**Long-endurance VTOL survey drone: product brief**

**Who needs it, and why**
- Our mapping crews work from forest clearings and farm tracks with no runway. Multicopters land too often, and a plain fixed-wing needs a strip.
- We want a fixed-wing survey drone that takes off and lands vertically.
- We build and repair our own field equipment: 40 aircraft a year.

**Flight**
- 4 h of survey with the standard camera; cruise at 90 km/h, 120 km/h into wind.
- 3 min of hover in all, for take-off, landing and one aborted landing.
- Take-off mass up to 35 kg; 3.5 g in gusts and turns at that mass.

**Payload**
- Standard camera (given): body 90 x 90 x 68 mm, 1.25 kg, four M4 threads on a 74 mm square. Its 72 mm lens reaches 92 mm below the mounting face.
- Other payloads up to 4 kg and 100 x 100 x 120 mm.
- 30 W at 12 to 24 V.

**Transport and set-up**
- Span up to 4.5 m.
- Breaks down for our vans: no piece over 2.2 x 1.5 m in plan.
- Two people set it up in 15 min with one hex key. No cable is joined by hand at a field joint.

**Environment and safety**
- Strong sun, dust, light rain, uneven grass.
- If it carries fuel, a leak must not reach the electronics or weaken the airframe.
- One action from outside makes every propeller safe to approach.

**Repair**
- Control-surface servos and motor controllers can be changed without cutting the structure open.

**Cost**
- A middle-priced product. Cost matters, and so does a low outlay on tooling. Endurance comes before the last saving.

**Open**
- Materials, processes and suppliers are the designer's choice.

The designer's answer:

## What 35 kg and four hours ask for

Weight is 343 N. With a lift-to-drag ratio of 10, the camera aircraft at 31 kg has 30 N of drag. At 25 m/s and 60% propeller efficiency that is 1.27 kW at the shaft. A petrol engine at 0.55 kg/kWh burns 0.7 kg/h, so 4 h needs 2.8 kg of fuel.

The load cases are 3.5 g on the wing (1,200 N of lift), hover at 35 kg, and one rotor at full thrust, about 130 N.

## Lift with one system, cruise with another

| Choice | Option | At the limits | Result |
|---|---|---|---|
| Cruise power | Batteries | 1.27 kW / 0.85 x 4 h = 6 kWh, 30 kg at 0.2 kWh/kg | Too heavy |
| | Petrol engine | 2.8 kg of fuel | Chosen |
| Lift | Tilting rotors | Tilt joints in the flight-critical path; large, slow blades in cruise | Rejected |
| | Four fixed rotors | Dead weight in cruise, no tilt joints | Chosen |
| Tail | Level tailplane between the booms | Lies in the pusher's wash | Rejected |
| | Inverted V at 35° | Passes about 350 mm from the pusher's axis, outside its 250 mm blades | Chosen |
| Shells | Hand-laid laminate | About 2 kg lighter (estimate), much handwork | Rejected |
| | Formed sheet over tubes | Heavier; 33.7 kg of 35 calculated, to be weighed, and without the changes still to come | Chosen |

The engine pushes from behind the pod, so exhaust and oil stay off the lens. Booms 1,260 mm apart carry rotors and tail. The front blades have a 368 mm radius and the rear ones 343 mm. At 368 mm the rear blades would pass only 22 mm behind the wing and 18 mm ahead of the tail in plan; at 343 mm the gaps are 47 and 43 mm.

## Tubes carry the load, skins carry the air

The wing has 1.22 m². Stresses at 3.5 g, ignoring the relief from the wing's own weight:

- **Centre spar**, 34 x 1.9 mm wall: 484 N m / 1,457 mm³ = 332 MPa at the pod.
- **Wing joiner**, 30 x 1.5: 216 N m / 912 mm³ = 237 MPa.
- **Panel spar**, 22 x 1.5: 151 N m / 464 mm³ = 325 MPa where the joiner hands over.

Carbon tubes with most fibres lengthwise should bear over 500 MPa; a sandbag test must prove it. A 6061 centre spar would yield at 276 MPa. One in 7075 would weigh 0.71 kg against 0.39.

In each boom a 25 mm carbon spine sees 130 N x 571 mm / 580 mm³ = 128 MPa at its front hanger. The front boom's aluminium spigot sees 150 MPa.

One-millimetre skins buckle early under air load and sun. Plywood stringers, hinge-line webs and slotted webs ahead of the ailerons divide them into narrow bays.

## Torque, axis by axis

| Axis | Needed | Available |
|---|---|---|
| Front rotor | 92 N with the payload forward; about 2.9 N m (estimate) | 3 N m rated, 4.5 peak |
| Pusher, cruise | 1.27 kW at 5,000 rpm = 2.4 N m | 4.5 rated, 5.5 peak |
| Aileron | 681 Pa x 0.040 m² x 0.058 m x 0.25 = 0.4 N m | 1.5 rated, 2 peak |
| Ruddervator | the same way, 0.2 N m | 1.5 rated, 2 peak |
| Throttle | about 0.5 N m (estimate) | 1.5 rated, 2 peak |

Equal 22 mm levers and a 60 mm link give each servo a 1:1 parallelogram. The lift motors drive directly.

Hover at 35 kg over 1.59 m² of disc takes 3.2 kW ideally, or 6.2 kW at 52% overall. That is 140 A at 44.4 V, so 80% of 12 Ah lasts 4.1 min.

## A propeller that reaches below the skids

The pusher's blades reach 50 mm below the skids. Longer legs would clear them, at a cost in drag and weight. Instead the starter-generator holds the blades level for landing, guided by a crank encoder. The engine is started in the air, and on the ground only on a stand. If the parking fails, a turning blade can throw splinters at the crew, so longer, wider-set legs must keep the blades clear in every position: over 50 mm more, plus a margin for uneven grass still to be worked out.

## Keeping petrol off polycarbonate

Petrol cracks polycarbonate. The tank therefore has its own bay behind a painted bulkhead with a foam seal. It stands in a nylon tray whose spout ends 28 mm behind the pod. The filler cap sits in a nylon scupper that drains into the same tray. The shells also have fuel-proof paint.

## Pieces for forty aircraft a year

| Pieces | Material | Process and what it asks |
|---|---|---|
| Wing, tail and boom skins 1.0 mm; pod and hatch 1.5 | PC | Vacuum forming on one-sided tools; wings split at the chord plane, booms at their widest line |
| Control surfaces, wing tips, tail roots, apex | PA12 | Powder printing; powder holes, ailerons in two halves |
| Ribs, webs, frames 3 to 6 mm, but for two aluminium ribs at each wing joiner | Plywood | Laser; flat shapes with notches |
| Wing spars, boom spines, wing joiners | Carbon tube | Bought to length |
| Wing fittings, motor seats | Aluminium 6061-T6 | Milled |
| Wing lugs, boom hangers | Aluminium 6061-T6 | Sawn bar, then machined |
| Boom spigots | Aluminium 7075-T6 | Drawn tube, turned, hard anodised |
| Engine plate | Aluminium 5052-H32 | Laser, one bend |
| Fuel tank | HDPE | Rotational moulding |
| Three circuit boards | FR4 | Etched, assembled, varnished |

Bought: the 61 cc flat twin with its starter-generator, lift motors, 80 A controllers, propellers, servos, batteries, avionics, latches and connectors.

## Wires and hoses

Two 6S packs in series feed the power board through a 200 A fuse and a contactor. The wing's cables cross above the tank and pass the pod's two wing fittings through slots. Blind-mate plugs at the field joints have floating contacts, so they carry no flight load. An arming plug in the nose's right side closes the safety loop. Pulling it opens the contactor and starter relay and cuts the ignition. Fuel leaves through a bung with a cock, reached from behind the firewall.

## Building and servicing

Floors, frames and boards go together in the open, then the pod halves close round them. The tank goes in from above before the centre wing is screwed down. Rear booms stay on the centre wing. Outer wings and front booms slide on and latch; two M3 screws hold the tail. Servos come out through snap-in covers and controllers through the booms' undersides. Hinge wires draw out with the wing tip, or when a tail panel leaves the apex.

## Check against the brief

- **Yearly volume, 40:** met; 40 x 21 skins = 840 formings, about 16 a week. Forming tools and one tank mould are the main tooling.
- **Span:** met, 4.01 m of 4.5.
- **Transport:** met; the largest piece is 1.92 x 1.35 m, within 2.2 x 1.5.
- **Take-off mass:** to be weighed. The pieces with camera come to about 25.2 kg against my budget of 23.1. Cables, paint and glue add 1.8 kg, so the camera and a full tank make about 30.9 kg, and 4 kg of payload with a full tank 33.7.
- **4 h:** to be tested; 5.2 l, or 3.9 kg, gives about 5.6 h.
- **90 and 120 km/h:** not met; neither may be flown until the control surfaces have the balance weights described below. Then both must be tested.
- **Hover, 3 min:** to be tested; 4.1 min calculated. The front motors run close to their rating, so their torque and heat at 92 N must be measured on a thrust stand.
- **3.5 g:** to be tested, with the stresses above.
- **Camera and payload room:** met; a 140 mm plate with about 140 mm over its middle, and over 130 above the corners of a 100 mm square, where 120 is asked. Bulkier sensors won't fit.
- **Payload power:** met, 14.8 V at 3 A; with the pack down to 13 V that is still 39 W for a need of 30.
- **Set-up:** one hex key and no hand-joined cables, met, as only the tail's two screws need a key, of 2 mm, and all field plugs are blind-mate; 15 min to be tested.
- **Sun, dust, rain:** to be tested.
- **Uneven grass:** not met. Until the legs are longer, a failed blade-parking system means a broken propeller and flying splinters. Besides their length, the landing load and the fixings that take it into the frames have to be worked out, as the skids are only glued to the shells.
- **Petrol leaks:** to be tested with the tray and seals fitted.
- **Outside stop:** not met; a twist and a pull cut all five drives, but the plug lies only about 140 mm inboard of the right front rotor's sweep, so it must be reached from ahead of the nose. It must move to the left wing tip, away from the compass in the right one, and 2,005 - 630 - 368 = 1,007 mm outside the left front rotor's sweep. The wing joint then needs a larger plug with doubled contacts, as a break in flight would stop the drives too.
- **Repair access:** met through the openings, 60 x 42 mm for servos of 42 x 33 and 94 x 32 for controllers of 90 x 30, provided that the leads are built with enough slack to be parted outside them.
- **Cost:** not costed; parts, labour and tooling must be priced before release.

Two further weak spots remain. Control-surface play is about 0.3°, over the 0.13° that MIL-A-8870 allows outboard, so flutter needs a test. Before it, ailerons and ruddervators must get balance weights ahead of their hinges, sized by a flutter calculation. They must sit on arms outside the skins, as the webs leave under 2 mm before the surfaces' noses. A 4 kg payload moves the balance point forward to about 11% of the mean chord, which the tail must trim; whether its 25° throw is enough, down to the speed where the rotors take over, has to be calculated before release.

The longer legs, the stop's move and the balance weights are not in the model that follows, and all three hold up its release. Together they may add 35 - 33.7 = 1.3 kg, less whatever the scales show above 33.7.

design.py (build123d, millimetres) builds the pieces and their assembly, and ends with product, the parts list, where each made piece names the folder of its shop programs. Part 1 of 5:

FILE: design.py
"""Petrol-electric VTOL survey drone: pod, three-part wing, two booms with four lift rotors, inverted-V tail, pusher engine.

x runs along the span (+x is the aircraft's left), y from nose to tail, z up from the skids.
"""
import math
from bisect import bisect
from functools import cache

from build123d import *


WING_WALL, TAIL_WALL, BOOM_WALL, POD_WALL = 1.0, 1.0, 1.0, 1.5
BOND = 0.075  # half the glue line between two skins
GLUE = 0.1  # glue line at a rib, frame or tube
TAPE_T, TAPE_BED, TAPE_REACH = 0.3, 0.05, 10  # glass tape inside each seam, the epoxy under it, and its lap on either skin
FILM, BED, TIP_BED = 0.07, 0.095, 0.2  # paint under the head of a screw; paint and sealant under a latch, and under a wing tip's screws
PLY, THICK_PLY, POD_PLY = 3, 6, 4
PRINT_WALL, PRINT_FIT, POT = 2, 0.3, 0.2  # wall of a printed piece and play in its bores; play round a potted plug
LEAD_IN = 0.5  # chamfer where a tube enters a machined bore

# Wing
WING_Z = 235  # chord plane
WING_FOIL, TAIL_FOIL = (0.12, 0.03), (0.10, 0)  # thickness and camber: NACA 3412 and 0010
EDGE = 0.8  # half the thickness of a trailing edge
BREAK_X = 660
ROOT_LEAD, ROOT_TRAIL, BREAK_LEAD, BREAK_TRAIL = 10, 398, 19, 375
HUMP_Y, HUMP_HEIGHT, HUMP_HALF, HUMP_BLEND = 160, 36.5, 104, 7  # the pod's back runs on over the wing
PANEL_LENGTH, PANEL_ROOT, PANEL_TIP = 1303, 355, 195  # outer panel: length and chords
PANEL_SWEEP, DIHEDRAL, PANEL_GAP = 1.5, 0.7, 0.7  # degrees at the trailing edge; play at the break
TIP_ROWS = [(0, 0, 0, 1), (12, 3, 1, 0.97), (24, 12, 7, 0.86), (33, 28, 20, 0.64), (39.5, 58, 50, 0.3)]  # out, lost at front, lost at back, thickness
STUB = 22  # how far a printed end reaches into the skins
SPAR_Y, SPAR_Z, SPAR_D, SPAR_WALL = 141, 246, 34, 1.9
REAR_Y, REAR_Z, REAR_D, REAR_WALL = 278, 243, 12, 2
JOINER_D, JOINER_WALL, JOINER_DEPTH = 30, 1.5, 250
SLIDE_FIT, NOSE_CHAMFER = 0.15, (1, 1.7)  # turned off the free half of a spigot; its lead-in and a joiner's, across and along
TUBE_D, TUBE_WALL = 22, 1.5  # panel spars, boom spigots and tail tubes
PANEL_SPAR, TIP_SPAR = ((-5, -191, 10.4), (838, -163, 7.5)), ((470, -226, 7.5), (1190, -164, 5))  # their ends in the panel
CENTRE_RIBS, JOINER_RIB, ROOT_RIB_T = (135, 350, 603.5), 200, 4
STRINGERS = {"Centre stringer": ("centre", 133, 471, (0.27, 0.42, 0.54, 0.66, 0.83), (0.13, 0.27, 0.41, 0.54, 0.66, 0.8), 8),
             "Panel stringer": ("panel", 10, 472, (0.2, 0.48, 0.61, 0.74), (0.2, 0.5, 0.7), 8),
             "Light stringer": ("panel", 48, 427, (0.36, 0.86), (0.36, 0.6, 0.82), 5),
             "Outer stringer": ("panel", 476, 710, (0.29,), (0.29,), 8)}  # wing, start, length, places along the chord above and below, and depth
HARNESS_Y, HARNESS_Z, HARNESS_SLOT = 194, 242.5, (56, 11)  # the cables' way along the wing
BREAK_PLUG_Y, COAX_AT = 219.5, (203, 255)  # the aileron's cable, and where an antenna's passes the outer centre rib
POD_SCREW_X, POD_SCREW_Y, BOOM_SCREW_Y = 83, (88, 235), (109, 258)
FITTING_WIDTH, FITTING_Z, FITTING_FRONT, BOSS_D = 16, (233, 252), 78, 14
FITTING_HUB = (13, 19, 23)  # round the spar: half its crown, half its depth, and half its length where its flanks meet the bar
STUB_ANTENNA_Y, ANTENNA_PAD, WHIP_AT, WHIP_LEAN = 211, (30, 3.5), (-60, 250), 7
FILLER_Y, FILLER_HOLE, SCUPPER_D, SCUPPER_TOP, CAP_D = 318, 54, 50, 271, 38  # the cap lies flush in a scupper
PANEL_WINDOWS = {JOINER_RIB: ((-292, 4, 36, 13), (-128, 7.5, 42, 8)), 478: ((-262, 3.5, 26, 10), (-122, 6.5, 36, 7)),
                 830: ((-222, 3.5, 22, 10), (-86, 6, 14, 8)), 882: ((-216, 3.5, 22, 10), (-86, 6, 14, 8)), 1182: ((-91, 5, 20, 9), (-128, 6, 22, 9))}  # y, z, length, height
TIP_SCREW_Y, TIP_ROOM, COMPASS = (-160, -85), (-122, 5, 54, 7.5), (20, 8, 22)  # the room in a tip: y, z and half its length and height
PROBE_AT, PROBE_D = (914, -206), 6  # in the left panel
WING_LATCH_X = 684

# Control surfaces
FLAP_CHORD, HINGE_D, LUG_R = 58, 2, 4.5  # hinge wire
HINGE_BORE, LUG_BORE, HINGE_LAND, FUNNEL, WIRE_POINT = 2.04, 2.02, 6, (7, 5), 0.5  # reamed in a surface and in a rib; the funnel ahead of each land, across and deep
AILERON_WEB_Y, TAIL_WEB_Y = -69, -66.8
AILERON_RIBS, AILERON_R, AILERON_Z, AILERON_DROOP = (478, 830, 1182), 8, 4.7, 4.6
HATCH_RIB, WEB_SLOTS = 882, (5, 44, 8)  # the rib outboard of a servo's hatch; count, length and height of the slots in a box web
BOX_WEBS = {"Front box web": ((AILERON_RIBS[0], AILERON_RIBS[1]), (-159, -148.5)), "Rear box web": ((AILERON_RIBS[0], AILERON_RIBS[1]), (-120, -103)),
            "Outer box web": ((HATCH_RIB, AILERON_RIBS[2]), (-124, -108))}  # they tie both skins ahead of an aileron: the ribs at their ends, and their y there
AILERON_THROW, TAIL_THROW, THROTTLE_THROW = 20, 25, 75  # degrees
LINK, ARM = 60, 22  # pushrod and levers form a parallelogram
LEVER_Z, LEVER_T, EYE_T = 6.5, 3, 5.6  # the levers' plane over a servo's lugs
SERVO_CASE, SERVO_SHAFT, SERVO_PITCH, SERVO_LUG = (30, 10, 33), 7.5, 36, 2
SERVO_HATCH, HATCH_LAND, COVER_SAG = (60, 42), 3, {"panel": 0.1, "tail": 0.45}  # along and across the chord, its way from the rib, the skin's curve over it

# Tail
TAIL_ANGLE, TAIL_CHORD, TAIL_TRAIL, APEX_R = 35, 218, 1370, 66
TAIL_START, TAIL_ROOT_D, TAIL_FLAP_R = 36, 27, 6.7
TAIL_FLAPS, TAIL_FLAP_LENGTH, TAIL_LUGS = (38, 381), 339, (24, 310)  # two surfaces a side, each on two lugs
TAIL_SET = {"left": (16, 0), "right": (-16, 0)}
TAIL_SPAR_Y, TAIL_SPAR_D, TAIL_SPAR_WALL, TAIL_SPAR_SEAT, TAIL_CABLE_Y = -158, 12, 1, 20, -92
APEX_SCREW_Y, APEX_SCREW_IN = (-192, -105), 13

# Booms; a row is y, half width, bottom, widest line, top, fullness above, fullness below
BOOM_X, BOOM_Z, BOOM_JOINT, BOOM_END, TAIL_LOCK_Y = 630, 198, 35, 1140, 1148
FRONT_BOOM = ((-602, 0, 0, 0, 0, 2, 2), (-594, 17, -21, 0, 17, 2.1, 2.1), (-570, 26, -34, 0, 27, 2.4, 2.4), (-520, 28.5, -37, 0, 29, 2.6, 2.6),
              (-400, 29, -37, 0, 29, 2.6, 2.6), (-140, 29, -37, 0, 28, 2.6, 2.6), (-10, 29, -37, 0, 24, 2.6, 2.6), (50, 29, -37, 0, 24, 2.6, 2.6))
REAR_BOOM = ((20, 29, -37, 0, 24, 2.6, 2.6), (700, 29, -37, 0, 24, 2.6, 2.6), (800, 28.5, -36, 0, 24, 2.6, 2.6), (900, 25.5, -31, 0, 23.5, 2.5, 2.5),
             (1000, 21, -23, 0, 20, 2.3, 2.3), (1080, 15, -15.5, 0, 15, 2.1, 2.1), (1120, 12.2, -12.2, 0, 12.2, 2, 2), (1160, 12.2, -12.2, 0, 12.2, 2, 2))
ROTOR_Y, MOTOR_Z = (-470, 766), 31
SPINE_D, SPINE_WALL, SPINE_Y, SPIGOT_DEPTH, TAIL_TUBE_Y = 25, 1.4, (-545, 940), 100, (850, 1190)
BULKHEAD_Y, BOOM_PLUG_Z, NOSE_PLUG_Y, TAIL_LEAD_Y = (330, 560), -23, -536, 990
DOWELS = ((20, 5), (-20, -5))  # in the left boom; the right one mirrors them, so a front boom goes home on its own side only
LOCATING_PIN, LOCATING_HOLE = (3, 6), 3.1  # sets the station and the roll of a seat, hanger or fitting on its tube
SEAT_HALF, SEAT_TAIL, SEAT_T, RING_HALF = 22, 39, 10, 15.5
SEAT_LEAD, LEAD_SLOT, PHASE_D = (17, 29), (15.4, 6.2), 4.5  # the way of a motor's three 12 AWG leads
MOTOR_D, MOTOR_HOLES, MOTOR_HUB, PROP_R, PROP_HUB, PROP_CIRCLE, CLAMP_T = 87, 17, 33, 343, 12, 23, 3
ESC_Y, ESC_CASE, ESC_TOP, ESC_HOLES = 108, (30, 72, 14), -17, (11, 41)
DROP_X, DROP_Y, DROP_Z, DROP_PLUG, DROP_SOCKET = 19, 189, 222, (56, 12, 16), 25  # the plug that a boom offers to the wing, and the length of its socket
BOOM_LATCH_Y, BOOM_SIDE_Z, LAMP_Y = 7, -8, (1, 20)
FRONT_PROP_R = 368
LIFT_BLADE = ((14.5, 23, 2, 0.36, 0), (50, 37, 16, 0.18, 0), (85, 57, 19, 0.11, 0), (125, 62, 16, 0.085, 0.5), (190, 53, 10.6, 0.075, 1.5),
              (260, 39, 7.8, 0.075, 2.5), (318, 25, 6.4, 0.08, 3.5), (PROP_R, 12, 6, 0.1, 4))  # radius, chord, pitch angle, thickness, rise

# Pod
POD = ((-730, 0, 76, 76, 76, 2.2, 2.05), (-720, 27, 48, 77, 98, 2.3, 2.05), (-690, 52, 26, 81, 123, 2.4, 2.05), (-640, 79, 11, 85, 157, 2.5, 2.05),
       (-560, 113, -5, 91, 198, 2.5, 2.05), (-440, 139, -19, 100, 234, 2.5, 2.05), (-300, 144, -22, 110, 254, 2.5, 2.05), (-150, 139, -20, 122, 264, 2.5, 2.05),
       (-20, 132, -16, 131, 269, 2.5, 2.05), (130, 123, -11, 142, 279, 2.5, 2.05), (270, 111, -6, 153, 290, 2.5, 2.05), (345, 103, -1, 158, 294, 2.5, 2.05),
       (420, 92, 22, 164, 296, 2.5, 2.05))
BELLY_Z, BELLY_VEE = 7.2, 3  # the flat that carries the skids
POD_END = ROOT_TRAIL + 0.5 + THICK_PLY
SEAM_Z, SEAM_SLOPE, SEAM_GAP = 243, 10.4, 0.25  # the hatch's plane where y = 0
HATCH_END = ((0, 26), (35, 25.5), (60, 23.5), (74, 20), (84, 15), (92, 10.5), (104, 4))  # x and y of its rear edge, which laps the wing's nose
CORD_D, CORD_SQUEEZE = 5, 0.3  # the seal under that lap
HATCH_LATCH_Y = (-448, -132)
SILL_WIDTH, SILL_END, SEAL_WIDTH, SEAL_T, SEAL_GAP, PEG_IN, PEG_HOLE, PEG_MOUTH = 14, 10, 4, 3, 2.2, 8, 4.4, 7
SKID, SKID_WIDTH, SKID_T = ((62, -132), (28, 338)), 20, 8
FLOOR_Z, FLOOR_FRONT = 48, -575  # top face
FRAMES = ((-347, 92, 174.5), (98, 0, 220), (225, 76, 226))  # y, half the opening, top; the second walls the fuel bay off
DRAIN_Y, DRAIN_D = (130, 300), 18  # in the fuel bay's keel, for air and rain water
OVER_TANK, OVER_TANK_CABLES = 214.5, {"whip": (0, 2.8), "wing": (5.5, 4), "stub": (11.5, 2.8), "tail": (18, 4), "rear": (26, 7), "front": (36, 7)}  # x and diameter
LUG_HALF, LUG_Z, LUG_SCREW_Z = 8, (180, 218), (188, 205)
TANK_HALF, TANK_Y, TANK_TOP, TANK_R, TANK_WALL, TANK_STRAP_Y = 71, (116, 382.5), 208, 24, 3, (160, 270)
TRAY_HALF, TRAY_TOP, TRAY_R, TRAY_CORNER, TRAY_WALL = 75.5, 78, 27, 22, 1.2  # the drip tray under the tank
BAY_Y = (FRAMES[1][0] + POD_PLY / 2 + GLUE, POD_END - THICK_PLY - GLUE)  # the fuel bay's floor
TRAY_Y, TANK_Z = (BAY_Y[0], BAY_Y[1] - 1.5), FLOOR_Z + TRAY_WALL  # the tray ends short of the firewall's tee nuts
SPOUT_X, SPOUT_D, SPOUT_REACH = -36, 8, 28  # it drains through the firewall, and ends so far behind the pod
TANK_STOP, TANK_STOP_AT, TANK_PADS = (20, 60), (22, 150), (12, 5)  # size and place of the stops; thickness of the front and rear pads
NECK_D, NECK_TOP, BEAD, FILLER_HOSE, HOSE_CLAMP = 32, 230, 0.8, (39, 36), (7, 0.6)  # the tank's neck; diameter and length of its hose, width and thickness of a clamp
FILLER_D, FILLER_THREAD, FILLER_PITCH, FILLER_TOP, FILLER_FLANGE = 35, 27, 2, 260.5, (40, 248.5, 2)  # the metal neck; diameter, underside and thickness of its flange
SCUPPER_WALL, SCUPPER_SPOUT = 1.5, (28, 6, 240)  # how far its spout stands behind the axis, its diameter and its end
OUTLET_AT, BUNG_D, OUTLET_D, OUTLET_HOLE, OUTLET_BARBS = (-29, 94), 24, 28, 32, (-16, 46)
LIFT_PACK, SERVICE_PACK, PACK_Y, PACK_STRAP_Y = (72, 190, 58), (50, 150, 42), -446, (-495, -397)
STRAP_WIDTH, STRAP_T, SIDE_WAY, FIREWALL_WAY, WAY_D = 20, 1.2, (88, 130), (72, 132), 14  # straps, and the cables' ways to the engine
CAMERA_Y, CAMERA_POSTS, CAMERA_HOLES, LENS_D, PORT_D, POST_LENGTH = -215, 62, 37, 72, 70, 50
SHELF_Y, SHELF_POSTS, PLATE_T = -8, (76, 84), 3
BOARD_SIZE, SUPPLY_SIZE, BOARD_Y, BOARD_HOLES, BOARD_T, STANDOFF = (110, 76), (134, 76), (44, -52), (50, 33), 1.6, 10
ALTIMETER_AT, SWITCH_AT, ARMING_AT = (-38, -308), (-60, 128), (-555, 72)  # switch and arming plug stand on the right side
HARNESS_PLUG, HARNESS_PLUG_Y, PACK_PLUG_AT, SERVICE_PLUG_AT = (106, 150), (52, 18), (114, 105), (-114, 150)
UNITS = {"Modem": ((62, 80, 16), (-38, -54)), "Amplifier": ((58, 72, 18), (38, -54)),
         "Receiver": ((40, 76, 14), (50, 32)), "Tracker": ((38, 70, 18), (-50, 32))}  # size and place on the shelf
FLOOR_UNITS = {"Altimeter": ((30, 54, 22), ALTIMETER_AT, 0), "Lift fuse": ((30, 62, 20), (30, -299), -90),
               "Lift contactor": ((40, 70, 18), (92, -225), 0), "Starter relay": ((30, 56, 24), (-95, -220), 0)}  # size, place and turn
FIREWALL_UNITS = {"Ignition unit": ((36, 78, 26), (30, 104)), "Starter controller": ((34, 66, 24), (24, 68))}  # size and place
AUTOPILOT, AUTOPILOT_Y, PAD_T, TEE_NUT_D, PACK_STOP, SERVO_BOARD_Z = (46, 88, 28), 34, 5, 4, (100, 10), 168

# Sockets on the three boards, about their middles
LIFT_PADS = {"supply": (9, -27), "front": (42, 12), "rear": (42, -14)}  # the left ones; the right ones mirror them
LIFT_HOLES, LIFT_PITCH, BUS_AT = (7, 3.2), 8.5, (0, 14)  # for 4 AWG and thin-walled 10 AWG wire
SUPPLY_SOCKETS = {"Service pack": (-35, -31), "Starter relay": (-20, -31), "Altimeter": (-8, -31), "Camera": (7, -31), "Lift contactor": (24, -31),
                  "Servo board": (-32, 31), "Power board": (0, 31), "Starter controller": (22, 31),
                  "Amplifier": (60, -26), "Receiver": (60, -12), "Autopilot": (60, 4), "Ignition unit": (60, 24),
                  "Arming plug": (-60, -29), "Modem": (-60, -16), "Ignition switch": (-60, -4), "Tracker": (-60, 6), "Autopilot reserve": (-60, 22)}
SERVO_SOCKETS = {"feed": (-32, -30), "signals": (11, -31), "throttle": (0, 21), "wing": (19, 21), "tail": (43, 21)}  # wing and tail: the left ones

# Engine
ENGINE_Z, ENGINE_HOLES, BUFFER, BUFFER_AT = 200, 30, 15, ((48, 140), (48, 212))  # mounts, with room for the plate to sway over the ignition unit
CAMERA_BUFFER, ENGINE_BUFFER, WASHER_T = (15, 4, 13), (20, 5, 15), 1.5  # diameter, thread and stud
ENGINE_Y = POD_END + BUFFER + PLATE_T
CYLINDER_Y, DRIVER_Y, PUSHER_HUB, PUSHER_CIRCLE, PUSHER_SET = (42, 54), 146, 20, 29, 3
SILENCER_X, SILENCER_Z, SILENCER_D, SILENCER_Y, PIPE_TOP = 63, 60, 44, (-8, 64), 152
THROTTLE_SERVO = (9, 447, 252)  # where the shaft passes the lugs' plane
PUSHER_BLADE = ((18, 30, 8, 0.46, 0), (55, 37, 28, 0.25, 0), (95, 46, 25, 0.15, 0), (140, 46, 19, 0.12, 0), (195, 36, 14, 0.1, 0), (235, 24, 12, 0.1, 0), (250, 15, 11, 0.1, 0))

# Toggle latches and plugs
HATCH_LATCH, FIELD_LATCH = (40, 2.4), (50, 0)  # length, and how far the bail drops over a round surface
LATCH_T, BAIL_D, BAIL_Z, HOOK_REACH, CATCH_HOLES, RIVET_HOLE = 0.8, 1.8, 3.6, 6, 4.25, 2.5
BACKING_T, BACKING_BED, BOOM_BACKING_R = 0.8, {"wing": 0.3, "hatch": 0.55, "catch": 0.38, "boom": 0.15, "nut": 0.15}, 70  # plates behind the latches, and the epoxy under their middles
NUT_PLATE, NUT_PLATE_T, CATCH_SCREW = (9, 22), 2, (2, 4)  # over the spar a catch is screwed, as a rivet has no room there
POWER_PLUG, PACK_PLUG = (30, 13, 20), (44, 22, 24)  # width, thickness and length of each half
ARMING_PLUG, SIGNAL_PLUG, PLUG_LENGTH, PLUG_FLOAT, LEAD_HOLE = 16, 12, 12, 0.5, 8  # round plugs, the play of every plug's nose, and the hole for a cable bush

# Frames that pieces are drawn in
X, Y, Z = Vector(1, 0, 0), Vector(0, 1, 0), Vector(0, 0, 1)
CENTRE = Pos(0, 0, WING_Z)
PANEL = Pos(BREAK_X + PANEL_GAP, BREAK_TRAIL, WING_Z) * Rot(0, -DIHEDRAL, 0) * Rot(0, 0, PANEL_SWEEP)  # the left one; y = 0 at the trailing edge
BOOM = Pos(BOOM_X, 0, BOOM_Z)
TAIL = Pos(-BOOM_X, TAIL_TRAIL, BOOM_Z) * Rot(0, -TAIL_ANGLE, 0)  # the right one; x runs up to the apex
TAIL_END = BOOM_X / math.cos(math.radians(TAIL_ANGLE)) - APEX_R * math.tan(math.radians(TAIL_ANGLE))
APEX = Pos((TAIL * Pos(TAIL_END, 0, -APEX_R)).position)
SEAM = Pos(0, 0, SEAM_Z) * Rot(SEAM_SLOPE, 0, 0)
RIB = Plane.YZ.location  # stands a flat piece across the span
ACROSS = Plane.XZ.location  # stands a flat piece across the pod or a boom
FLIP = Rot(180, 0, 0)


# ---------------------------------------------------------------- surfaces

def other(at, flip="x"):
    """The mirrored place on the other side, for a piece that is mirrored, or symmetric, along its own axis flip."""
    plane = Plane(at)
    origin, x, z = (Vector(-v.X, v.Y, v.Z) for v in (plane.origin, plane.x_dir, plane.z_dir))
    return Plane(origin, -x if flip == "x" else x, -z if flip == "z" else z).location


def hit(body, start, way):
    """Where a ray first meets a body, and the body's normal there."""
    start, way = Vector(start), Vector(way).normalized()
    found = [(point, normal) for point, normal in body.find_intersection_points(Axis(start, way)) if (point - start).dot(way) > 0]
    return min(found, key=lambda pair: (pair[0] - start).length)


def seat(body, start, way, along=Y):
    """The plane that lies on a curved body where a ray from outside meets it."""
    point, normal = hit(body, start, way)
    normal = normal if normal.dot(Vector(way)) < 0 else -normal
    return Plane(point, along - normal * along.dot(normal), normal)


def curve(points, periodic=False):
    return Edge.make_spline(points, periodic=periodic, parameters=list(range(len(points) + periodic)))


def closed(*runs):
    """A wire through runs of points: a spline through each run, and a line from one run to the next."""
    edges = []
    for run, following in zip(runs, runs[1:] + runs[:1]):
        edges += [curve(run)] if len(run) > 1 else []
        edges += [Edge.make_line(run[-1], following[0])] if (Vector(run[-1]) - Vector(following[0])).length > 1e-6 else []
    return Wire(edges)


def foil(chord, u, side, kind):
    """Height of a four-digit NACA section at the fraction u of its chord; side 1 is the top."""
    half = 5 * kind[0] * (0.2969 * math.sqrt(u) - 0.126 * u - 0.3516 * u ** 2 + 0.2843 * u ** 3 - 0.1036 * u ** 4)
    camber = kind[1] * (u * (0.8 - u) / 0.16 if u < 0.4 else (0.2 + 0.8 * u - u * u) / 0.36)
    return chord * (camber + side * half) + side * EDGE * u


def plan(wing, x):
    """Leading edge and chord of the "centre" wing, an outer "panel" or a "tail" panel."""
    if wing == "centre":
        lead = ROOT_LEAD + (BREAK_LEAD - ROOT_LEAD) * abs(x) / BREAK_X
        return lead, ROOT_TRAIL + (BREAK_TRAIL - ROOT_TRAIL) * abs(x) / BREAK_X - lead
    chord = TAIL_CHORD if wing == "tail" else PANEL_ROOT + (PANEL_TIP - PANEL_ROOT) * x / PANEL_LENGTH
    return -chord, chord


def wing_point(wing, x, u, side):
    lead, chord = plan(wing, x)
    y, z = lead + chord * u, foil(chord, u, side, TAIL_FOIL if wing == "tail" else WING_FOIL)
    if wing == "centre" and side > 0:
        over = HUMP_HEIGHT - 9.5 * ((y - HUMP_Y) / 240) ** 2 - 34 * (abs(x) / HUMP_HALF) ** 2.6 - z
        z += math.tanh(math.sqrt(chord * u / 2.5)) * (over if over > HUMP_BLEND else max(over + HUMP_BLEND, 0) ** 2 / (4 * HUMP_BLEND))
    return Vector(x, y, z)


def wing_line(wing, x, side, inset=0.0, aft=None, count=30):
    """Points from the leading edge back to y = aft, inset under the surface."""
    lead, chord = plan(wing, x)
    last = math.acos(1 - (1.03 if aft is None else (aft - lead) / chord))
    points = [Vector(x, lead + inset, 0)]
    for k in range(1, count + 1):
        u = 1 - math.cos(last * k / count)
        here = wing_point(wing, x, u, side)
        normal = (wing_point(wing, x + 0.1, u, side) - here).cross(wing_point(wing, x, u + 1e-5, side) - here).normalized() * side
        points.append(here - Vector(0, normal.Y, normal.Z) * (inset / (1 - normal.X ** 2)))
    return points


def wing_stations(wing, side):
    """Where sections are drawn: close together over the hump, and a little past both ends."""
    half = {1: [*range(0, 161, 16), 182, 212, 252, 305, 375, 460, 560, BREAK_X + 15], -1: [0, BREAK_X + 15]}[side]
    return {"centre": [-x for x in half[:0:-1]] + half, "panel": [(PANEL_LENGTH + 40) * k / 7 - 25 for k in range(8)], "tail": [TAIL_START - 15, TAIL_END + 15]}[wing]


@cache
def wing_body(wing, side, inset=0.0, depth=3):
    """All that lies under one surface of a wing, down to depth past the chord plane."""
    wires, stations = [], wing_stations(wing, side)
    for x in stations:
        line = wing_line(wing, x, side, inset)
        wires.append(closed(line, [Vector(x, line[-1].Y + depth / 12, -side * depth)], [Vector(x, line[0].Y - depth / 20, -side * depth)]))
    return Solid.extrude(Face(wires[0]), X * (stations[1] - stations[0])) if wing == "tail" else Solid.make_loft(wires, ruled=len(stations) < 4)


def wing_section(wing, x, inset, aft):
    """The closed section at x, cut off at y = aft."""
    return closed(wing_line(wing, x, 1, inset, aft, 20), wing_line(wing, x, -1, inset, aft, 20)[::-1])


def rib_face(wing, x, inset, aft, taped=False):
    """The same section laid flat: along the chord in x, up in y. taped: its nose is cut back to clear the seam's tape."""
    face = Face((RIB.inverse() * Pos(-x, 0, 0)) * wing_section(wing, x, inset, aft))
    return face & Face.make_rect(1000, 100, Plane((plan(wing, x)[0] + TAPE_REACH + 501, 0, 0))) if taped else face


def stringer_seats(name, x):
    """Where the stringers of that name lie under the skins at x: each one's x runs along it, and its y into the wing."""
    wing, _, _, above, below, _ = STRINGERS[name]
    found = []
    for side, u in [(1, u) for u in above] + [(-1, u) for u in below]:
        here = wing_point(wing, x, u, side)
        run = wing_point(wing, x + 100, u, side) - here
        out = run.cross(wing_point(wing, x, u + 1e-4, side) - here).normalized() * side
        found.append(Plane(here - out * (WING_WALL + GLUE), run, out.cross(run)))
    return found


def blend(knots, values, at):
    """A smooth curve through the values that never overshoots them."""
    rates = [(b - a) / (q - p) for a, b, p, q in zip(values, values[1:], knots, knots[1:])]
    slopes = [rates[0], *(2 * a * b / (a + b) if a * b > 0 else 0 for a, b in zip(rates, rates[1:])), rates[-1]]
    k = min(max(bisect(knots, at) - 1, 0), len(rates) - 1)
    step = knots[k + 1] - knots[k]
    t = (at - knots[k]) / step
    return (1 - t) ** 2 * ((1 + 2 * t) * values[k] + t * step * slopes[k]) + t * t * ((3 - 2 * t) * values[k + 1] + (t - 1) * step * slopes[k + 1])


def hull_rings(rows, inset, start, count=34, around=32):
    """Points round a smooth body along y through rows, inset under its surface; a first row without width is a round nose. Each ring begins at start, in turns from +x."""
    nose = rows[0][1] == 0
    knots = [math.sqrt(row[0] - rows[0][0]) if nose else row[0] for row in rows]

    def point(s, angle):
        half, bottom, mid, top, above, below = (blend(knots, [row[i] for row in rows], s) for i in range(1, 7))
        c, n = math.cos(angle), math.sin(angle)
        high, power = (top - mid, above) if n > 0 else (mid - bottom, below)
        full = (abs(c) ** power + abs(n) ** power) ** (-1 / power)
        return Vector(half * c * full, rows[0][0] + s * s if nose else s, mid + high * n * full)

    rings, first = [], 0.5 if nose else knots[0]
    for i in range(count + 1):
        s, ring = first + (knots[-1] - first) * i / count, []
        for k in range(around):
            angle = 2 * math.pi * (k / around + start)
            normal = (point(s + 0.01, angle) - point(s - 0.01, angle)).cross(point(s, angle + 0.001) - point(s, angle - 0.001)).normalized()
            ring.append(point(s, angle) - normal * inset)
        if i in (0, count):
            level = sum(p.Y for p in ring) / around
            ring = [Vector(p.X, level, p.Z) for p in ring]
        rings.append(ring)
    return rings


def through(rings):
    return Solid.make_loft([Wire([curve(ring, periodic=True)]) for ring in rings])


@cache
def hull(rows, inset=0.0, start=0.5):
    return through(hull_rings(rows, inset, start))


def hull_face(body, ys, mid, gap=GLUE, around=48):
    """The outline, in x and z, of a flat piece that fits a hull's room at each y of ys."""
    points = []
    for k in range(around):
        way = Vector(math.sin(2 * math.pi * k / around), 0, math.cos(2 * math.pi * k / around))
        reach = min((hit(body, (0, y, mid), way)[0] - Vector(0, y, mid)).length for y in ys) - gap
        points.append(Vector(way.X * reach, mid + way.Z * reach))
    return Face(Wire([Edge.make_spline(points, periodic=True)]))


def belly(inset=0.0):
    """The left flat of the belly, seen from inside."""
    return Plane(Pos(0, 0, BELLY_Z) * Rot(0, -BELLY_VEE, 0) * Pos(0, 0, inset))


def latch_seats(size, body, start, way, along, catch_body=None):
    """Where a toggle latch lies on a body, and its catch plate, whose hook bears on the bail."""
    base = seat(body, start, way, along)
    bar = base.from_local_coords((0.66 * size[0], 0, BAIL_Z - size[1]))
    catch = seat(catch_body or body, bar + base.x_dir * HOOK_REACH + base.z_dir * 9, -base.z_dir, base.x_dir)
    return base.location, catch.location * Pos(catch.to_local_coords(bar).X + HOOK_REACH, 0, 0)


def latch_rivets(size, base):
    return [base * Pos(way * 0.15 * size[0], 0, 0) for way in (1, -1)]


def catch_rivets(catch):
    return [catch * Pos(0, way * CATCH_HOLES, 0) for way in (1, -1)]


@cache
def wing_latch():
    return latch_seats(FIELD_LATCH, wing_body("panel", 1).moved(PANEL), (WING_LATCH_X, SPAR_Y, 400), -Z, -X, wing_body("centre", 1).moved(CENTRE))


@cache
def boom_latch():
    return [at * Pos(0, 0, BED) for at in latch_seats(FIELD_LATCH, hull(FRONT_BOOM), (99, BOOM_LATCH_Y, BOOM_SIDE_Z), -X, Y, hull(REAR_BOOM))]


@cache
def hatch_latches():
    up, found = Plane(SEAM).z_dir, []
    for y in HATCH_LATCH_Y:
        edge = seat(hull(POD), (SEAM * Pos(300, y, 0)).position, -X, up)
        found.append(latch_seats(HATCH_LATCH, hull(POD), edge.from_local_coords((-20, 0, 9)), -edge.z_dir, edge.x_dir))
    return found


def top_seat(wing, x, y, side=1):
    return seat(wing_body(wing, side), (x, y, side * 99), (0, 0, -side)).location


def both(places, flip="x"):
    """Places on the left, and then their mirror images."""
    return [*places, *(other(at, flip) for at in places)]


def pierce(holes, depth=5):
    """Drills the piece in hand: holes are (place, diameter), each square to its place."""
    for at, d in holes:
        with Locations(at):
            Cylinder(d / 2, 2 * depth, mode=Mode.SUBTRACT)


def mirrored(part):
    with BuildPart() as image:
        add(part.mirror(Plane.YZ))
    return image.part


def wing_skin(wing, side, outline, holes):
    """One formed skin of a wing or tail panel, trimmed to its outline."""
    with BuildPart() as skin:
        add(wing_body(wing, side))
        extrude(Pos(0, 0, side * BOND) * outline, amount=60, dir=(0, 0, side), mode=Mode.INTERSECT)
        add(wing_body(wing, side, TAIL_WALL if wing == "tail" else WING_WALL, 6), mode=Mode.SUBTRACT)
        pierce(holes)
    return skin.part


# ---------------------------------------------------------------- centre wing

def centre_outline(side):
    end = BREAK_X - 0.2
    with BuildSketch() as outline:
        Polygon((-end, 0), (end, 0), (end, BREAK_TRAIL), (0, ROOT_TRAIL), (-end, BREAK_TRAIL), align=None)
        with Locations((0, FILLER_Y if side > 0 else FILLER_Y + 4)):
            if side > 0:
                Circle(FILLER_HOLE / 2, mode=Mode.SUBTRACT)
            else:  # the scupper passes with its spout
                RectangleRounded(FILLER_HOLE, FILLER_HOLE + 8, 12, mode=Mode.SUBTRACT)
        screws = [(x, y) for x, ys in ((POD_SCREW_X, POD_SCREW_Y), (BOOM_X, BOOM_SCREW_Y)) for y in ys]
        with Locations(*[(way * x, y) for way in (1, -1) for x, y in screws]):
            Circle(5.5 if side > 0 else BOSS_D / 2 + 0.5, mode=Mode.SUBTRACT)
        if side < 0:  # ways for the cables from the pod, and for the booms' sockets
            with Locations((0, HARNESS_Y - 2)):
                RectangleRounded(136, 68, 8, mode=Mode.SUBTRACT)
            drop_slots(BOOM_X - DROP_X)
    return outline.sketch


def drop_slots(x):
    """Cuts the slots for the connector between wing and boom, at x to either side, in the sketch in hand."""
    with Locations((x, DROP_Y), (-x, DROP_Y)):
        SlotOverall(DROP_PLUG[0] + 1, DROP_PLUG[1] + 1, rotation=90, mode=Mode.SUBTRACT)


def stub_seat():
    return top_seat("centre", BOOM_X, STUB_ANTENNA_Y)


def antenna_seats():
    """The two satellite antennas, upright on their pads, then the whip."""
    return [*both([Pos(stub_seat().position) * Pos(0, 0, ANTENNA_PAD[1])]), top_seat("centre", *WHIP_AT)]


def make_antenna_pad():
    """A wedge on the wing's slope; the socket's flange lies under its top."""
    (d, high), slope = ANTENNA_PAD, Plane(stub_seat()).z_dir
    with BuildPart() as pad:
        turned((3.25, 0), (d / 2 - 1, 0), (d / 2 + 1, -2 * high), (8.3, -2 * high), (8.3, -WING_WALL), (3.25, -WING_WALL))
        split(bisect_by=Plane((0, 0, GLUE - high), z_dir=(0, slope.Y, slope.Z)))
    return pad.part


def centre_holes():
    catches = both(catch_rivets(CENTRE.inverse() * wing_latch()[1]))
    return [(at, RIVET_HOLE) for at in catches] + [(at, 8) for at in both([stub_seat()])] + [(antenna_seats()[2], 6.5)]  # SMA sockets


def make_centre_top_skin():
    return wing_skin("centre", 1, centre_outline(1), centre_holes())


def make_centre_bottom_skin():
    return wing_skin("centre", -1, centre_outline(-1), [])


# ---------------------------------------------------------------- outer panels

def hatch_centre(rib):
    """The hatch beside a rib, through which its servo is changed"""
    return rib + PLY / 2 + HATCH_LAND + SERVO_HATCH[1] / 2, -FLAP_CHORD - LINK


def servo_hatch(rib):
    """Cuts a servo's hatch, and the slot for its horn, in the sketch in hand."""
    with Locations(hatch_centre(rib)):
        RectangleRounded(*SERVO_HATCH[::-1], 2.4, mode=Mode.SUBTRACT)
    with Locations((rib + PLY / 2 + LEVER_Z + LEVER_T / 2, -FLAP_CHORD - 2)):
        SlotOverall(16, 6, rotation=90, mode=Mode.SUBTRACT)


def servo_cover(wall, sag):
    """Lies on the skin all round its hatch, with z outward. Two barbs catch the skin's edge; the cover is bowed to get it in or out."""
    (long, wide), lap, play, barb, thick = SERVO_HATCH, 2.5, 0.3, 0.8, 1.2
    edge, under, reach = long / 2 - play, -sag - wall - 0.05, long / 2 + lap
    rim = 0.2 - sag * (reach / edge) ** 2
    with BuildPart() as cover:
        with BuildSketch(Plane.XZ):
            with BuildLine():
                outer = ThreePointArc((-reach, rim + thick), (0, 0.2 + thick), (reach, rim + thick))
                inner = ThreePointArc((-reach, rim), (0, 0.2), (reach, rim))
                Line(outer @ 0, inner @ 0)
                Line(outer @ 1, inner @ 1)
            make_face()
        extrude(amount=wide / 2 + lap, both=True)
        fillet(cover.edges().filter_by(Axis.Z), 2.4 + lap)
        with BuildSketch(Plane.XZ):
            Polygon((edge - 1.2, rim + thick / 2), (edge - 1.2, under - 2.5), (edge + 0.2, under - 2.5), (edge + play + barb, under - 0.8), (edge + play + barb, under),
                    (edge, under), (edge, rim + thick / 2), align=None)
            mirror(about=Plane.YZ)
        extrude(amount=12, both=True)
        with Locations((0, -wide / 2, 0)):
            Box(28, 2 * (LEVER_Z + LEVER_T + 1.5 - HATCH_LAND), 9, mode=Mode.SUBTRACT)  # the servo's arm swings here
    return cover.part


def make_wing_servo_cover():
    return servo_cover(WING_WALL, COVER_SAG["panel"])


def make_tail_servo_cover():
    return servo_cover(TAIL_WALL, COVER_SAG["tail"])


def panel_outline(side):
    skew, cut = math.tan(math.radians(PANEL_SWEEP)), -FLAP_CHORD - 5.5
    with BuildSketch() as outline:
        Polygon((0, 0), (-400 * skew, -400), (PANEL_LENGTH, -400), (PANEL_LENGTH, 0), align=None)
        with Locations((AILERON_RIBS[1], 0)):
            RectangleRounded(AILERON_RIBS[2] - AILERON_RIBS[0] - PLY, -2 * cut, 2.4, mode=Mode.SUBTRACT)
        if side < 0:
            servo_hatch(AILERON_RIBS[1])
    return outline.sketch


def tip_screws():
    return [top_seat("panel", PANEL_LENGTH - STUB / 2, y, -1) for y in TIP_SCREW_Y]


def panel_holes(side, left):
    if side > 0:
        return [(at, RIVET_HOLE) for at in latch_rivets(FIELD_LATCH, PANEL.inverse() * wing_latch()[0])]
    return [(at, 3.2) for at in tip_screws()] + ([(top_seat("panel", *PROBE_AT, -1), PROBE_D + GLUE)] if left else [])


@cache
def make_left_top_skin():
    return wing_skin("panel", 1, panel_outline(1), panel_holes(1, True))


def make_right_top_skin():
    return mirrored(make_left_top_skin())


def make_left_bottom_skin():
    return wing_skin("panel", -1, panel_outline(-1), panel_holes(-1, True))


def make_right_bottom_skin():
    return mirrored(wing_skin("panel", -1, panel_outline(-1), panel_holes(-1, False)))


@cache
def make_left_wing_tip():
    """Held by two screws from below. The aileron's hinge wire is glued into it, and is drawn out with it."""
    wires, inset, (y, z, half, high) = [], WING_WALL + 1.5 * GLUE, TIP_ROOM
    for out, front, back, thick in TIP_ROWS:
        lines = [wing_line("panel", PANEL_LENGTH, side, 0, 0, 20) for side in (1, -1)]
        rise = 0.02 * PANEL_TIP * (1 - thick)
        top, bottom = ([Vector(PANEL_LENGTH + 2 * BOND + out, -back + p.Y * (1 - (front + back) / PANEL_TIP), p.Z * thick + rise) for p in line] for line in lines)
        wires.append(closed(top, bottom[::-1]))
    with BuildPart() as tip:
        add(Solid.make_loft(wires))
        extrude(Face(wing_section("panel", PANEL_LENGTH + 2 * BOND, inset, -24)), amount=STUB + 2 * BOND, dir=-Plane(AILERON_HINGE).x_dir)
        with BuildSketch(Plane.YZ.offset(PANEL_LENGTH - STUB)):
            with Locations((y, z)):
                Ellipse(half, high)
        extrude(amount=2 * STUB, mode=Mode.SUBTRACT)
        for at in tip_screws():
            rod(8, (at.position.X, at.position.Y, z - high + 0.5), (at.position.X, at.position.Y, z + high - 0.5))
        pierce([(at, 2.3) for at in tip_screws()], 11)
        pierce([(Pos(PANEL_LENGTH - STUB, 0, 0) * AILERON_HINGE * RIB, HINGE_D + GLUE)], STUB - 1)
    return tip.part


def make_right_wing_tip():
    return mirrored(make_left_wing_tip())


def control_surface(length, nose_r, lugs=(), horn=None):
    """A hollow surface along x that turns on a wire at y = 0, with its horn at x = horn. It is notched for the ribs' lugs, and the first of them locates it."""
    lean = math.asin((nose_r - EDGE) / FLAP_CHORD)
    wall, solid = 1, [0, *lugs, length]
    with BuildPart() as surface:
        with BuildSketch(Plane.YZ) as section:
            with BuildLine():
                ThreePointArc((nose_r * math.sin(lean), nose_r * math.cos(lean)), (-nose_r, 0), (nose_r * math.sin(lean), -nose_r * math.cos(lean)))
                Polyline((nose_r * math.sin(lean), -nose_r * math.cos(lean)), (FLAP_CHORD, -EDGE), (FLAP_CHORD, EDGE), (nose_r * math.sin(lean), nose_r * math.cos(lean)))
            make_face()
        extrude(amount=length)
        room = offset(section.sketch_local, -wall, mode=Mode.PRIVATE) & Face.make_rect(2 * FLAP_CHORD - 24, 40)
        for a, b in zip(solid, solid[1:]):
            if b - a > 40:
                extrude(Plane.YZ.offset(a + 12) * room, amount=b - a - 24, dir=X, mode=Mode.SUBTRACT)
        with BuildSketch(Plane.YZ):
            with Locations((16, 0)):
                Circle((5 + PRINT_FIT) / 2)  # lets the powder out, and takes a dowel
        extrude(amount=length, mode=Mode.SUBTRACT)
        bore = [(0, -FUNNEL[1] - 1), (FUNNEL[0] / 2, -FUNNEL[1] - 1)]
        for a, b in hinge_lands(length, lugs):  # a funnel leads the wire into each land
            bore += [(FUNNEL[0] / 2, a - FUNNEL[1]), (HINGE_BORE / 2, a), (HINGE_BORE / 2, b), (FUNNEL[0] / 2, b + FUNNEL[1])]
        revolve(Face(Wire.make_polygon([(x, r, 0) for r, x in bore + [(FUNNEL[0] / 2, length + FUNNEL[1] + 1), (0, length + FUNNEL[1] + 1)]])), Axis.X, mode=Mode.SUBTRACT)
        for x, play in zip(lugs, (1, 4)):
            with Locations((x, -nose_r + 1.5, 0)):
                Box(PLY + play, 2 * (LUG_R + nose_r), 40, mode=Mode.SUBTRACT)
        if horn is not None:
            with BuildSketch(Plane.YZ.offset(horn)):
                with Locations((0, -ARM)):
                    Circle(3.5)
                Polygon((-2.5, -nose_r + 1), (-3.5, -ARM), (2.8, -ARM - 2), (14, -nose_r + 2.5), align=None)
                with Locations((0, -ARM)):
                    Circle(1, mode=Mode.SUBTRACT)
            extrude(amount=LEVER_T)
    return surface.part


def hinge_lands(length, lugs):
    """From where to where a surface is reamed for its wire: about both its lugs, or at both ends if it has one."""
    if len(lugs) > 1:
        return [(x - HINGE_LAND - 1, x + HINGE_LAND + 1) for x in lugs]
    return [(1, 1 + HINGE_LAND), (length - 1 - HINGE_LAND, length - 1)]


AILERON_HALF = (AILERON_RIBS[2] - AILERON_RIBS[0] - PLY) / 2 - 2.5  # two halves, as long as the printer takes


def make_inner_aileron():
    return control_surface(AILERON_HALF, AILERON_R, [AILERON_HALF])


@cache
def make_left_outer_aileron():
    return control_surface(AILERON_HALF, AILERON_R, [0], PLY / 2 + LEVER_Z)


def make_right_outer_aileron():
    return mirrored(make_left_outer_aileron())


# ---------------------------------------------------------------- tail

TAIL_CUT = -FLAP_CHORD - 4.5  # where the fixed part ends


def tail_outline(side):
    with BuildSketch() as outline:
        with Locations(((TAIL_START + TAIL_END) / 2, TAIL_CUT)):
            Rectangle(TAIL_END - TAIL_START - 4 * BOND, TAIL_CHORD, align=(Align.CENTER, Align.MAX))
        if side < 0:
            for x in TAIL_FLAPS:
                servo_hatch(x + TAIL_LUGS[0])
    return outline.sketch


def apex_screws():
    return [top_seat("tail", TAIL_END - APEX_SCREW_IN, y) for y in APEX_SCREW_Y]


def tail_holes(side):
    return [(at, 4.3) for at in apex_screws() if side > 0]


@cache
def make_right_tail_top_skin():
    return wing_skin("tail", 1, tail_outline(1), tail_holes(1))


def make_left_tail_top_skin():
    return mirrored(make_right_tail_top_skin())


@cache
def make_right_tail_bottom_skin():
    return wing_skin("tail", -1, tail_outline(-1), tail_holes(-1))


def make_left_tail_bottom_skin():
    return mirrored(make_right_tail_bottom_skin())


@cache
def make_right_ruddervator():
    return control_surface(TAIL_FLAP_LENGTH, TAIL_FLAP_R, TAIL_LUGS, TAIL_LUGS[0] + PLY / 2 + LEVER_Z)


def make_left_ruddervator():
    return mirrored(make_right_ruddervator())


def tail_face(x, inset=0.0, aft=0):
    return Face(wing_section("tail", x, inset, aft))


def tail_pockets(x, spans):
    """Rooms in a printed stub, each from one y to another."""
    room = tail_face(x, TAIL_WALL + GLUE + PRINT_WALL, TAIL_CUT - 8)
    return [room & Solid.make_box(2, b - a, 40, Plane((x - 1, a, -20))) for a, b in spans]

@cache
def make_right_tail_root():
    front, r, bore = BOOM_END - TAIL_TRAIL + 2 * BOND, TAIL_ROOT_D / 2, TAIL_TUBE_Y[1] - TAIL_TRAIL + 2
    with BuildPart() as root:
        with BuildSketch(Plane.XY):
            with BuildLine():
                Polyline((0, front), (REAR_BOOM[-1][1], front), (r, front + 6), (r, -11))
                RadiusArc((r, -11), (0, r - 11), -r)
                Line((0, r - 11), (0, front))
            make_face()
        revolve(axis=Axis.Y)
        extrude(tail_face(3), amount=TAIL_START - 3, dir=X)
        extrude(tail_face(TAIL_START, TAIL_WALL + GLUE, TAIL_CUT - 4), amount=STUB, dir=X)
        for room in tail_pockets(TAIL_START + STUB, [(-206, TAIL_SPAR_Y - 9), (TAIL_SPAR_Y + 9, TAIL_CUT - 9)]):
            extrude(room, amount=TAIL_START + STUB - 15, dir=-X, mode=Mode.SUBTRACT)
        for d, to in ((TUBE_D + PRINT_FIT, bore), (SIGNAL_PLUG + POT, bore + PLUG_LENGTH + 1)):  # tail tube, plug
            with BuildSketch(Plane.XZ.offset(-front)):
                Circle(d / 2)
            extrude(amount=front - to, mode=Mode.SUBTRACT)
        with BuildSketch(Plane.XZ.offset(-bore - PLUG_LENGTH)):
            Circle(r - 3)
        extrude(amount=bore + PLUG_LENGTH + 14, mode=Mode.SUBTRACT)  # room for the cables' slack
        with BuildSketch(Plane.YZ):
            with Locations((TAIL_CABLE_Y, 0)):
                SlotOverall(26, 8)
        extrude(amount=20, mode=Mode.SUBTRACT)
        pierce([(Pos(TAIL_START + STUB, TAIL_SPAR_Y, 0) * RIB, TAIL_SPAR_D + PRINT_FIT)], TAIL_SPAR_SEAT + 0.5)
        pierce([(TAIL.inverse() * other(BOOM * tail_lock()), 3.4)], 4)
    return root.part


def tail_lock():
    return Pos(0, TAIL_LOCK_Y, TAIL_ROOT_D / 2)


def make_left_tail_root():
    return mirrored(make_right_tail_root())


def make_apex():
    end = APEX.inverse() * TAIL * Pos(TAIL_END, 0, 0)
    rooms = tail_pockets(0, [(TAIL_SPAR_Y + 9, APEX_SCREW_Y[1] - 7), (APEX_SCREW_Y[1] + 7, TAIL_CUT - 9)])
    with BuildPart() as half:
        revolve(end * tail_face(0), Axis.Y, TAIL_ANGLE)
        extrude(end * tail_face(0, TAIL_WALL + GLUE, TAIL_CUT - 4), amount=STUB, dir=-Plane(end).x_dir)
        revolve(Rot(0, 1.5, 0) * end * tail_face(0, PRINT_WALL, -30), Axis.Y, TAIL_ANGLE, mode=Mode.SUBTRACT)
        for room in rooms:
            extrude(end * Pos(4, 0, 0) * room, amount=STUB + 4, dir=-Plane(end).x_dir, mode=Mode.SUBTRACT)
        rod(8, *((end * Pos(x, 0, 0) * TAIL_HINGE).position for x in (0.5, 10)))
        pierce([(end * TAIL_HINGE * RIB, HINGE_D + 1)], TAIL_START + WIRES["Tail hinge wire"] + 2 * PRINT_FIT - TAIL_END)  # shuts the hinge wire in, whose end stands out of the panel for the pliers
        pierce([(end * Pos(-STUB, TAIL_SPAR_Y, 0) * RIB, TAIL_SPAR_D + PRINT_FIT + 0.1)], TAIL_SPAR_SEAT + 0.5)  # the spar slides in
        pierce([(APEX.inverse() * TAIL * at, 5) for at in apex_screws()], 11)  # heat-set inserts M4
        mirror(about=Plane.YZ)
    return half.part


# ---------------------------------------------------------------- booms

def rotor_places():
    """The front and the rear drive in a boom; each one's +y points at the wing."""
    return [Pos(0, y, 0) * Rot(0, 0, turn) for y, turn in zip(ROTOR_Y, (0, 180))]


def boom_outline(rear, side):
    ends, drive = (BOOM_JOINT + 0.2, BOOM_END) if rear else (FRONT_BOOM[0][0] - 9, BOOM_JOINT - 0.2), rotor_places()[rear]
    with BuildSketch() as outline:
        with Locations((0, sum(ends) / 2)):
            Rectangle(90, ends[1] - ends[0])
        if side > 0:
            with Locations(drive * Pos(0, (SEAT_TAIL - SEAT_HALF) / 2)):
                RectangleRounded(2 * SEAT_HALF + 0.6, SEAT_HALF + SEAT_TAIL + 0.6, 5.3, mode=Mode.SUBTRACT)
        else:  # the key reaches the motor's screws; the controller stands in the wind, and comes out this way
            with Locations(drive):
                with GridLocations(2 * MOTOR_HOLES, 2 * MOTOR_HOLES, 2, 2):
                    Circle(4.25, mode=Mode.SUBTRACT)
                with Locations((0, ESC_Y)):
                    RectangleRounded(ESC_CASE[0] + 2, 2 * ESC_HOLES[1] + 12, 5, mode=Mode.SUBTRACT)
        if rear and side > 0:
            with Locations(*[(0, y) for y in BOOM_SCREW_Y]):
                Circle(BOSS_D / 2 + 0.3, mode=Mode.SUBTRACT)
            drop_slots(DROP_X)
    return outline.sketch


def lamp_seats():
    return [seat(hull(FRONT_BOOM), (0, y, 99), -Z).offset(2 * GLUE).location for y in LAMP_Y]


def nose_screws():
    return both([seat(hull(FRONT_BOOM), (99, NOSE_PLUG_Y, BOOM_SIDE_Z), -X).location])


def boom_holes(rear, side):
    if side > 0:
        return [] if rear else [(at, 5.1) for at in lamp_seats()]
    if rear:
        return [(at, RIVET_HOLE) for at in both(catch_rivets(boom_latch()[1]))]
    return [(at, RIVET_HOLE) for at in both(latch_rivets(FIELD_LATCH, boom_latch()[0]))] + [(at, 3.2) for at in nose_screws()]


def boom_shell(rear, side):
    rows = REAR_BOOM if rear else FRONT_BOOM
    with BuildPart() as shell:
        add(hull(rows, 0, -side / 4))
        extrude(Pos(0, 0, side * BOND) * boom_outline(rear, side), amount=60, dir=(0, 0, side), mode=Mode.INTERSECT)
        add(hull(rows, BOOM_WALL, -side / 4).split(Plane((0, 0, -3 * side), z_dir=Z * side)), mode=Mode.SUBTRACT)
        pierce(boom_holes(rear, side))
    return shell.part


def make_front_boom_top():
    return boom_shell(False, 1)


def make_front_boom_bottom():
    return boom_shell(False, -1)


def make_rear_boom_top():
    return boom_shell(True, 1)


def make_rear_boom_bottom():
    return boom_shell(True, -1)


# ---------------------------------------------------------------- pod

@cache
def pod_half(inset=0.0):
    """The left half of the pod, inset under its surface."""
    with BuildPart() as half:
        add(hull(POD, inset))
        split(bisect_by=Plane.YZ.offset(-0.5 if inset else BOND))
        split(bisect_by=belly(inset))
    return half.part.solid()


def pod_outline():
    """What is left of a side, in y and z: it ends at the hatch's plane and under the wing."""
    saddle = [(p.Y, p.Z + WING_Z) for p in wing_line("centre", 0, -1, -0.7, ROOT_TRAIL, 24)]
    seam = lambda y: (y, SEAM_Z - SEAM_GAP + y * math.tan(math.radians(SEAM_SLOPE)))
    front, top = POD[0][0] - 20, saddle[-1][1]
    return Face(closed([seam(front)], [(front, -20)], [(POD_END, -20)], [(POD_END, top)], saddle[::-1], [seam(saddle[0][0])]))


def belly_ports(left):
    """Openings for the camera, the fuel bay's drains and the altimeter as x, y, diameter"""
    return [(0, CAMERA_Y, PORT_D), *((0, y, DRAIN_D) for y in DRAIN_Y)] + ([] if left else [(-ALTIMETER_AT[0], ALTIMETER_AT[1], 26)])


def side_seat(y, z):
    return seat(hull(POD), (300, y, z), -X).location


def pod_holes(left):
    controls = [] if left else [(side_seat(*SWITCH_AT), 6.2), (side_seat(*ARMING_AT), ARMING_PLUG + POT)]
    return [(at, RIVET_HOLE) for base, _ in hatch_latches() for at in latch_rivets(HATCH_LATCH, base)] + controls


def pod_shell(left):
    with BuildPart() as shell:
        add(pod_half())
        extrude(Plane.YZ.offset(-5) * pod_outline(), amount=200, dir=X, mode=Mode.INTERSECT)
        add(pod_half(POD_WALL), mode=Mode.SUBTRACT)
        pierce([(Pos(x, y, BELLY_Z), d) for x, y, d in belly_ports(left)], 12)
        pierce(pod_holes(left))
    return shell.part


def make_left_pod_shell():
    return pod_shell(True)


def make_right_pod_shell():
    return mirrored(pod_shell(False))


def hatch_holes():
    return [(SEAM.inverse() * at, RIVET_HOLE) for _, catch in hatch_latches() for at in both(catch_rivets(catch))]


def hatch_outline():
    """Seen square to the hatch's plane."""
    edge, front = [(-x, y) for x, y in HATCH_END[:0:-1]] + list(HATCH_END), POD[0][0] - 60
    with BuildSketch() as outline:
        with BuildLine():
            Spline(*edge)
            Polyline(edge[-1], (200, edge[-1][1]), (200, front), (-200, front), (-200, edge[0][1]), edge[0])
        make_face()
    return outline.sketch


def make_hatch():
    with BuildPart() as hatch:
        add(hull(POD).moved(SEAM.inverse()))
        extrude(Pos(0, 0, SEAM_GAP) * hatch_outline(), amount=200, dir=Z, mode=Mode.INTERSECT)
        add(hull(POD, POD_WALL).moved(SEAM.inverse()), mode=Mode.SUBTRACT)
        pierce(hatch_holes())
    return hatch.part


def make_hatch_cord():
    """Stuck to the wing's nose, where the hatch and the pod's sides press it. It butts on both ends of the hatch seal."""
    rest, half = CORD_D * (1 - CORD_SQUEEZE) / 2, []
    for angle in (0, 8, 16, 24, 30, 35, 39, 42):
        way = Z.rotate(Axis.Y, angle)
        point, normal = hit(hull(POD, POD_WALL), (0, ROOT_LEAD + CORD_D / 2, POD[8][3]), way)
        point -= normal * rest
        half.append(hit(wing_body("centre", 1, -rest).moved(CENTRE), (point.X, 0, point.Z), Y)[0])
    with BuildPart() as cord:
        with BuildLine():
            path = Spline(*[Vector(-p.X, p.Y, p.Z) for p in half[:0:-1]], *half)
        with BuildSketch(Plane(path @ 0, z_dir=path % 0)):
            Circle(CORD_D / 2)
        sweep(path=path)
    return cord.part


# ---------------------------------------------------------------- tape inside the seams, and plates behind the latches

def nose_tape(wing, stations):
    """Lies in a leading edge, and laps both skins."""
    wall, sections = TAIL_WALL if wing == "tail" else WING_WALL, []
    for x in stations:
        line = lambda side, depth: wing_line(wing, x, side, wall + 2 * TAPE_BED + depth, plan(wing, x)[0] + TAPE_REACH, 6)
        sections.append(closed(line(1, 0), line(1, TAPE_T)[::-1], line(-1, TAPE_T), line(-1, 0)[::-1]))
    with BuildPart() as tape:
        add(Solid.make_loft(sections))
    return tape.part


def make_centre_wing_tape():
    end = BREAK_X - THICK_PLY - 1
    return nose_tape("centre", [-end, *wing_stations("centre", 1)[1:-1], end])


@cache
def make_left_wing_tape():
    return nose_tape("panel", [(PANEL_LENGTH - STUB - 2) * k / 4 for k in range(5)])


def make_right_wing_tape():
    return mirrored(make_left_wing_tape())


def make_tail_tape():
    return nose_tape("tail", [TAIL_START + STUB + 2, TAIL_END - STUB - 2])


@cache
def boom_tape(rows, start, end):
    """Lies in the left side of a boom, from one y to another."""
    outer, inner = (hull_rings(rows, BOOM_WALL + TAPE_BED + depth, -2 / 48, around=48) for depth in (0, TAPE_T))
    flat = lambda points, y: [Vector(p.X, y, p.Z) for p in points]
    with BuildPart() as tape:
        add(Solid.make_loft([closed(flat(a[:5], a[2].Y), flat(b[4::-1], a[2].Y)) for a, b in zip(outer, inner) if start < a[2].Y < end]))
    return tape.part


def make_left_front_boom_tape():
    return boom_tape(FRONT_BOOM, NOSE_PLUG_Y + 10, -12)


def make_right_front_boom_tape():
    return mirrored(make_left_front_boom_tape())


def make_left_rear_boom_tape():
    return boom_tape(REAR_BOOM, 82, 1080)


def make_right_rear_boom_tape():
    return mirrored(make_left_rear_boom_tape())


KEEL_FLAT = (-612, 368)  # from where to where the belly is flat


def keel_section(depth, grow=0.0):
    """A vee across the keel, which reaches depth down from the belly's inside."""
    half, top = TAPE_REACH + 4 + grow, BELLY_Z + POD_WALL + GLUE
    rise = half * math.tan(math.radians(BELLY_VEE))
    return Face(Wire.make_polygon([(0, top - depth), (half, top + rise - depth), (half, top + rise), (0, top), (-half, top + rise), (-half, top + rise - depth)]))


def keel_tape(start, end):
    with BuildPart() as tape:
        extrude(Pos(0, start, TAPE_BED + TAPE_T - GLUE) * ACROSS * keel_section(TAPE_T), amount=end - start, dir=Y)
        pierce([(Pos(0, y, BELLY_Z), DRAIN_D) for y in DRAIN_Y])
    return tape.part


def make_front_keel_tape():
    return keel_tape(KEEL_FLAT[0], CAMERA_Y - PORT_D / 2 - 1)


def make_rear_keel_tape():
    return keel_tape(CAMERA_Y + PORT_D / 2 + 1, KEEL_FLAT[1])


def make_bow_tape():
    """Carries the keel's seam on round the nose, up to the sill."""
    sections = []
    for angle in range(14, 103, 4):
        way = -Z.rotate(Axis.X, -angle)
        found = [hit(hull(POD, POD_WALL), (x * TAPE_REACH / 2, KEEL_FLAT[0] - 8, POD[0][3]), way) for x in range(-2, 3)]
        outer, inner = ([point - way * ((4 * TAPE_BED + depth) / normal.dot(way)) for point, normal in found] for depth in (0, TAPE_T))
        sections.append(closed(outer, inner[::-1]))
    with BuildPart() as tape:
        add(Solid.make_loft(sections, ruled=True))
    return tape.part


def backing(long, wide, rivets):
    """Takes the rivets' bearing, and hands it to the skin through its glue."""
    with BuildSketch() as flat:
        RectangleRounded(long, wide, 2)
        holes((RIVET_HOLE, rivets))
    return plate(flat.sketch, BACKING_T)


def make_wing_latch_backing():
    return backing(39, 28, latch_rivets(FIELD_LATCH, Pos()))


def make_hatch_latch_backing():
    return backing(20, 20, latch_rivets(HATCH_LATCH, Pos()))


CATCH_BACKING = (5.5, 2)  # half its length, and how far its middle lies behind the rivets


def make_catch_backing():
    return backing(2 * CATCH_BACKING[0], 28, catch_rivets(Pos(-CATCH_BACKING[1], 0)))


def make_catch_nut_plate():
    with BuildSketch() as flat:
        RectangleRounded(*NUT_PLATE, 2)
        holes((CATCH_SCREW[0], catch_rivets(Pos())))  # M2
    return plate(flat.sketch, NUT_PLATE_T)
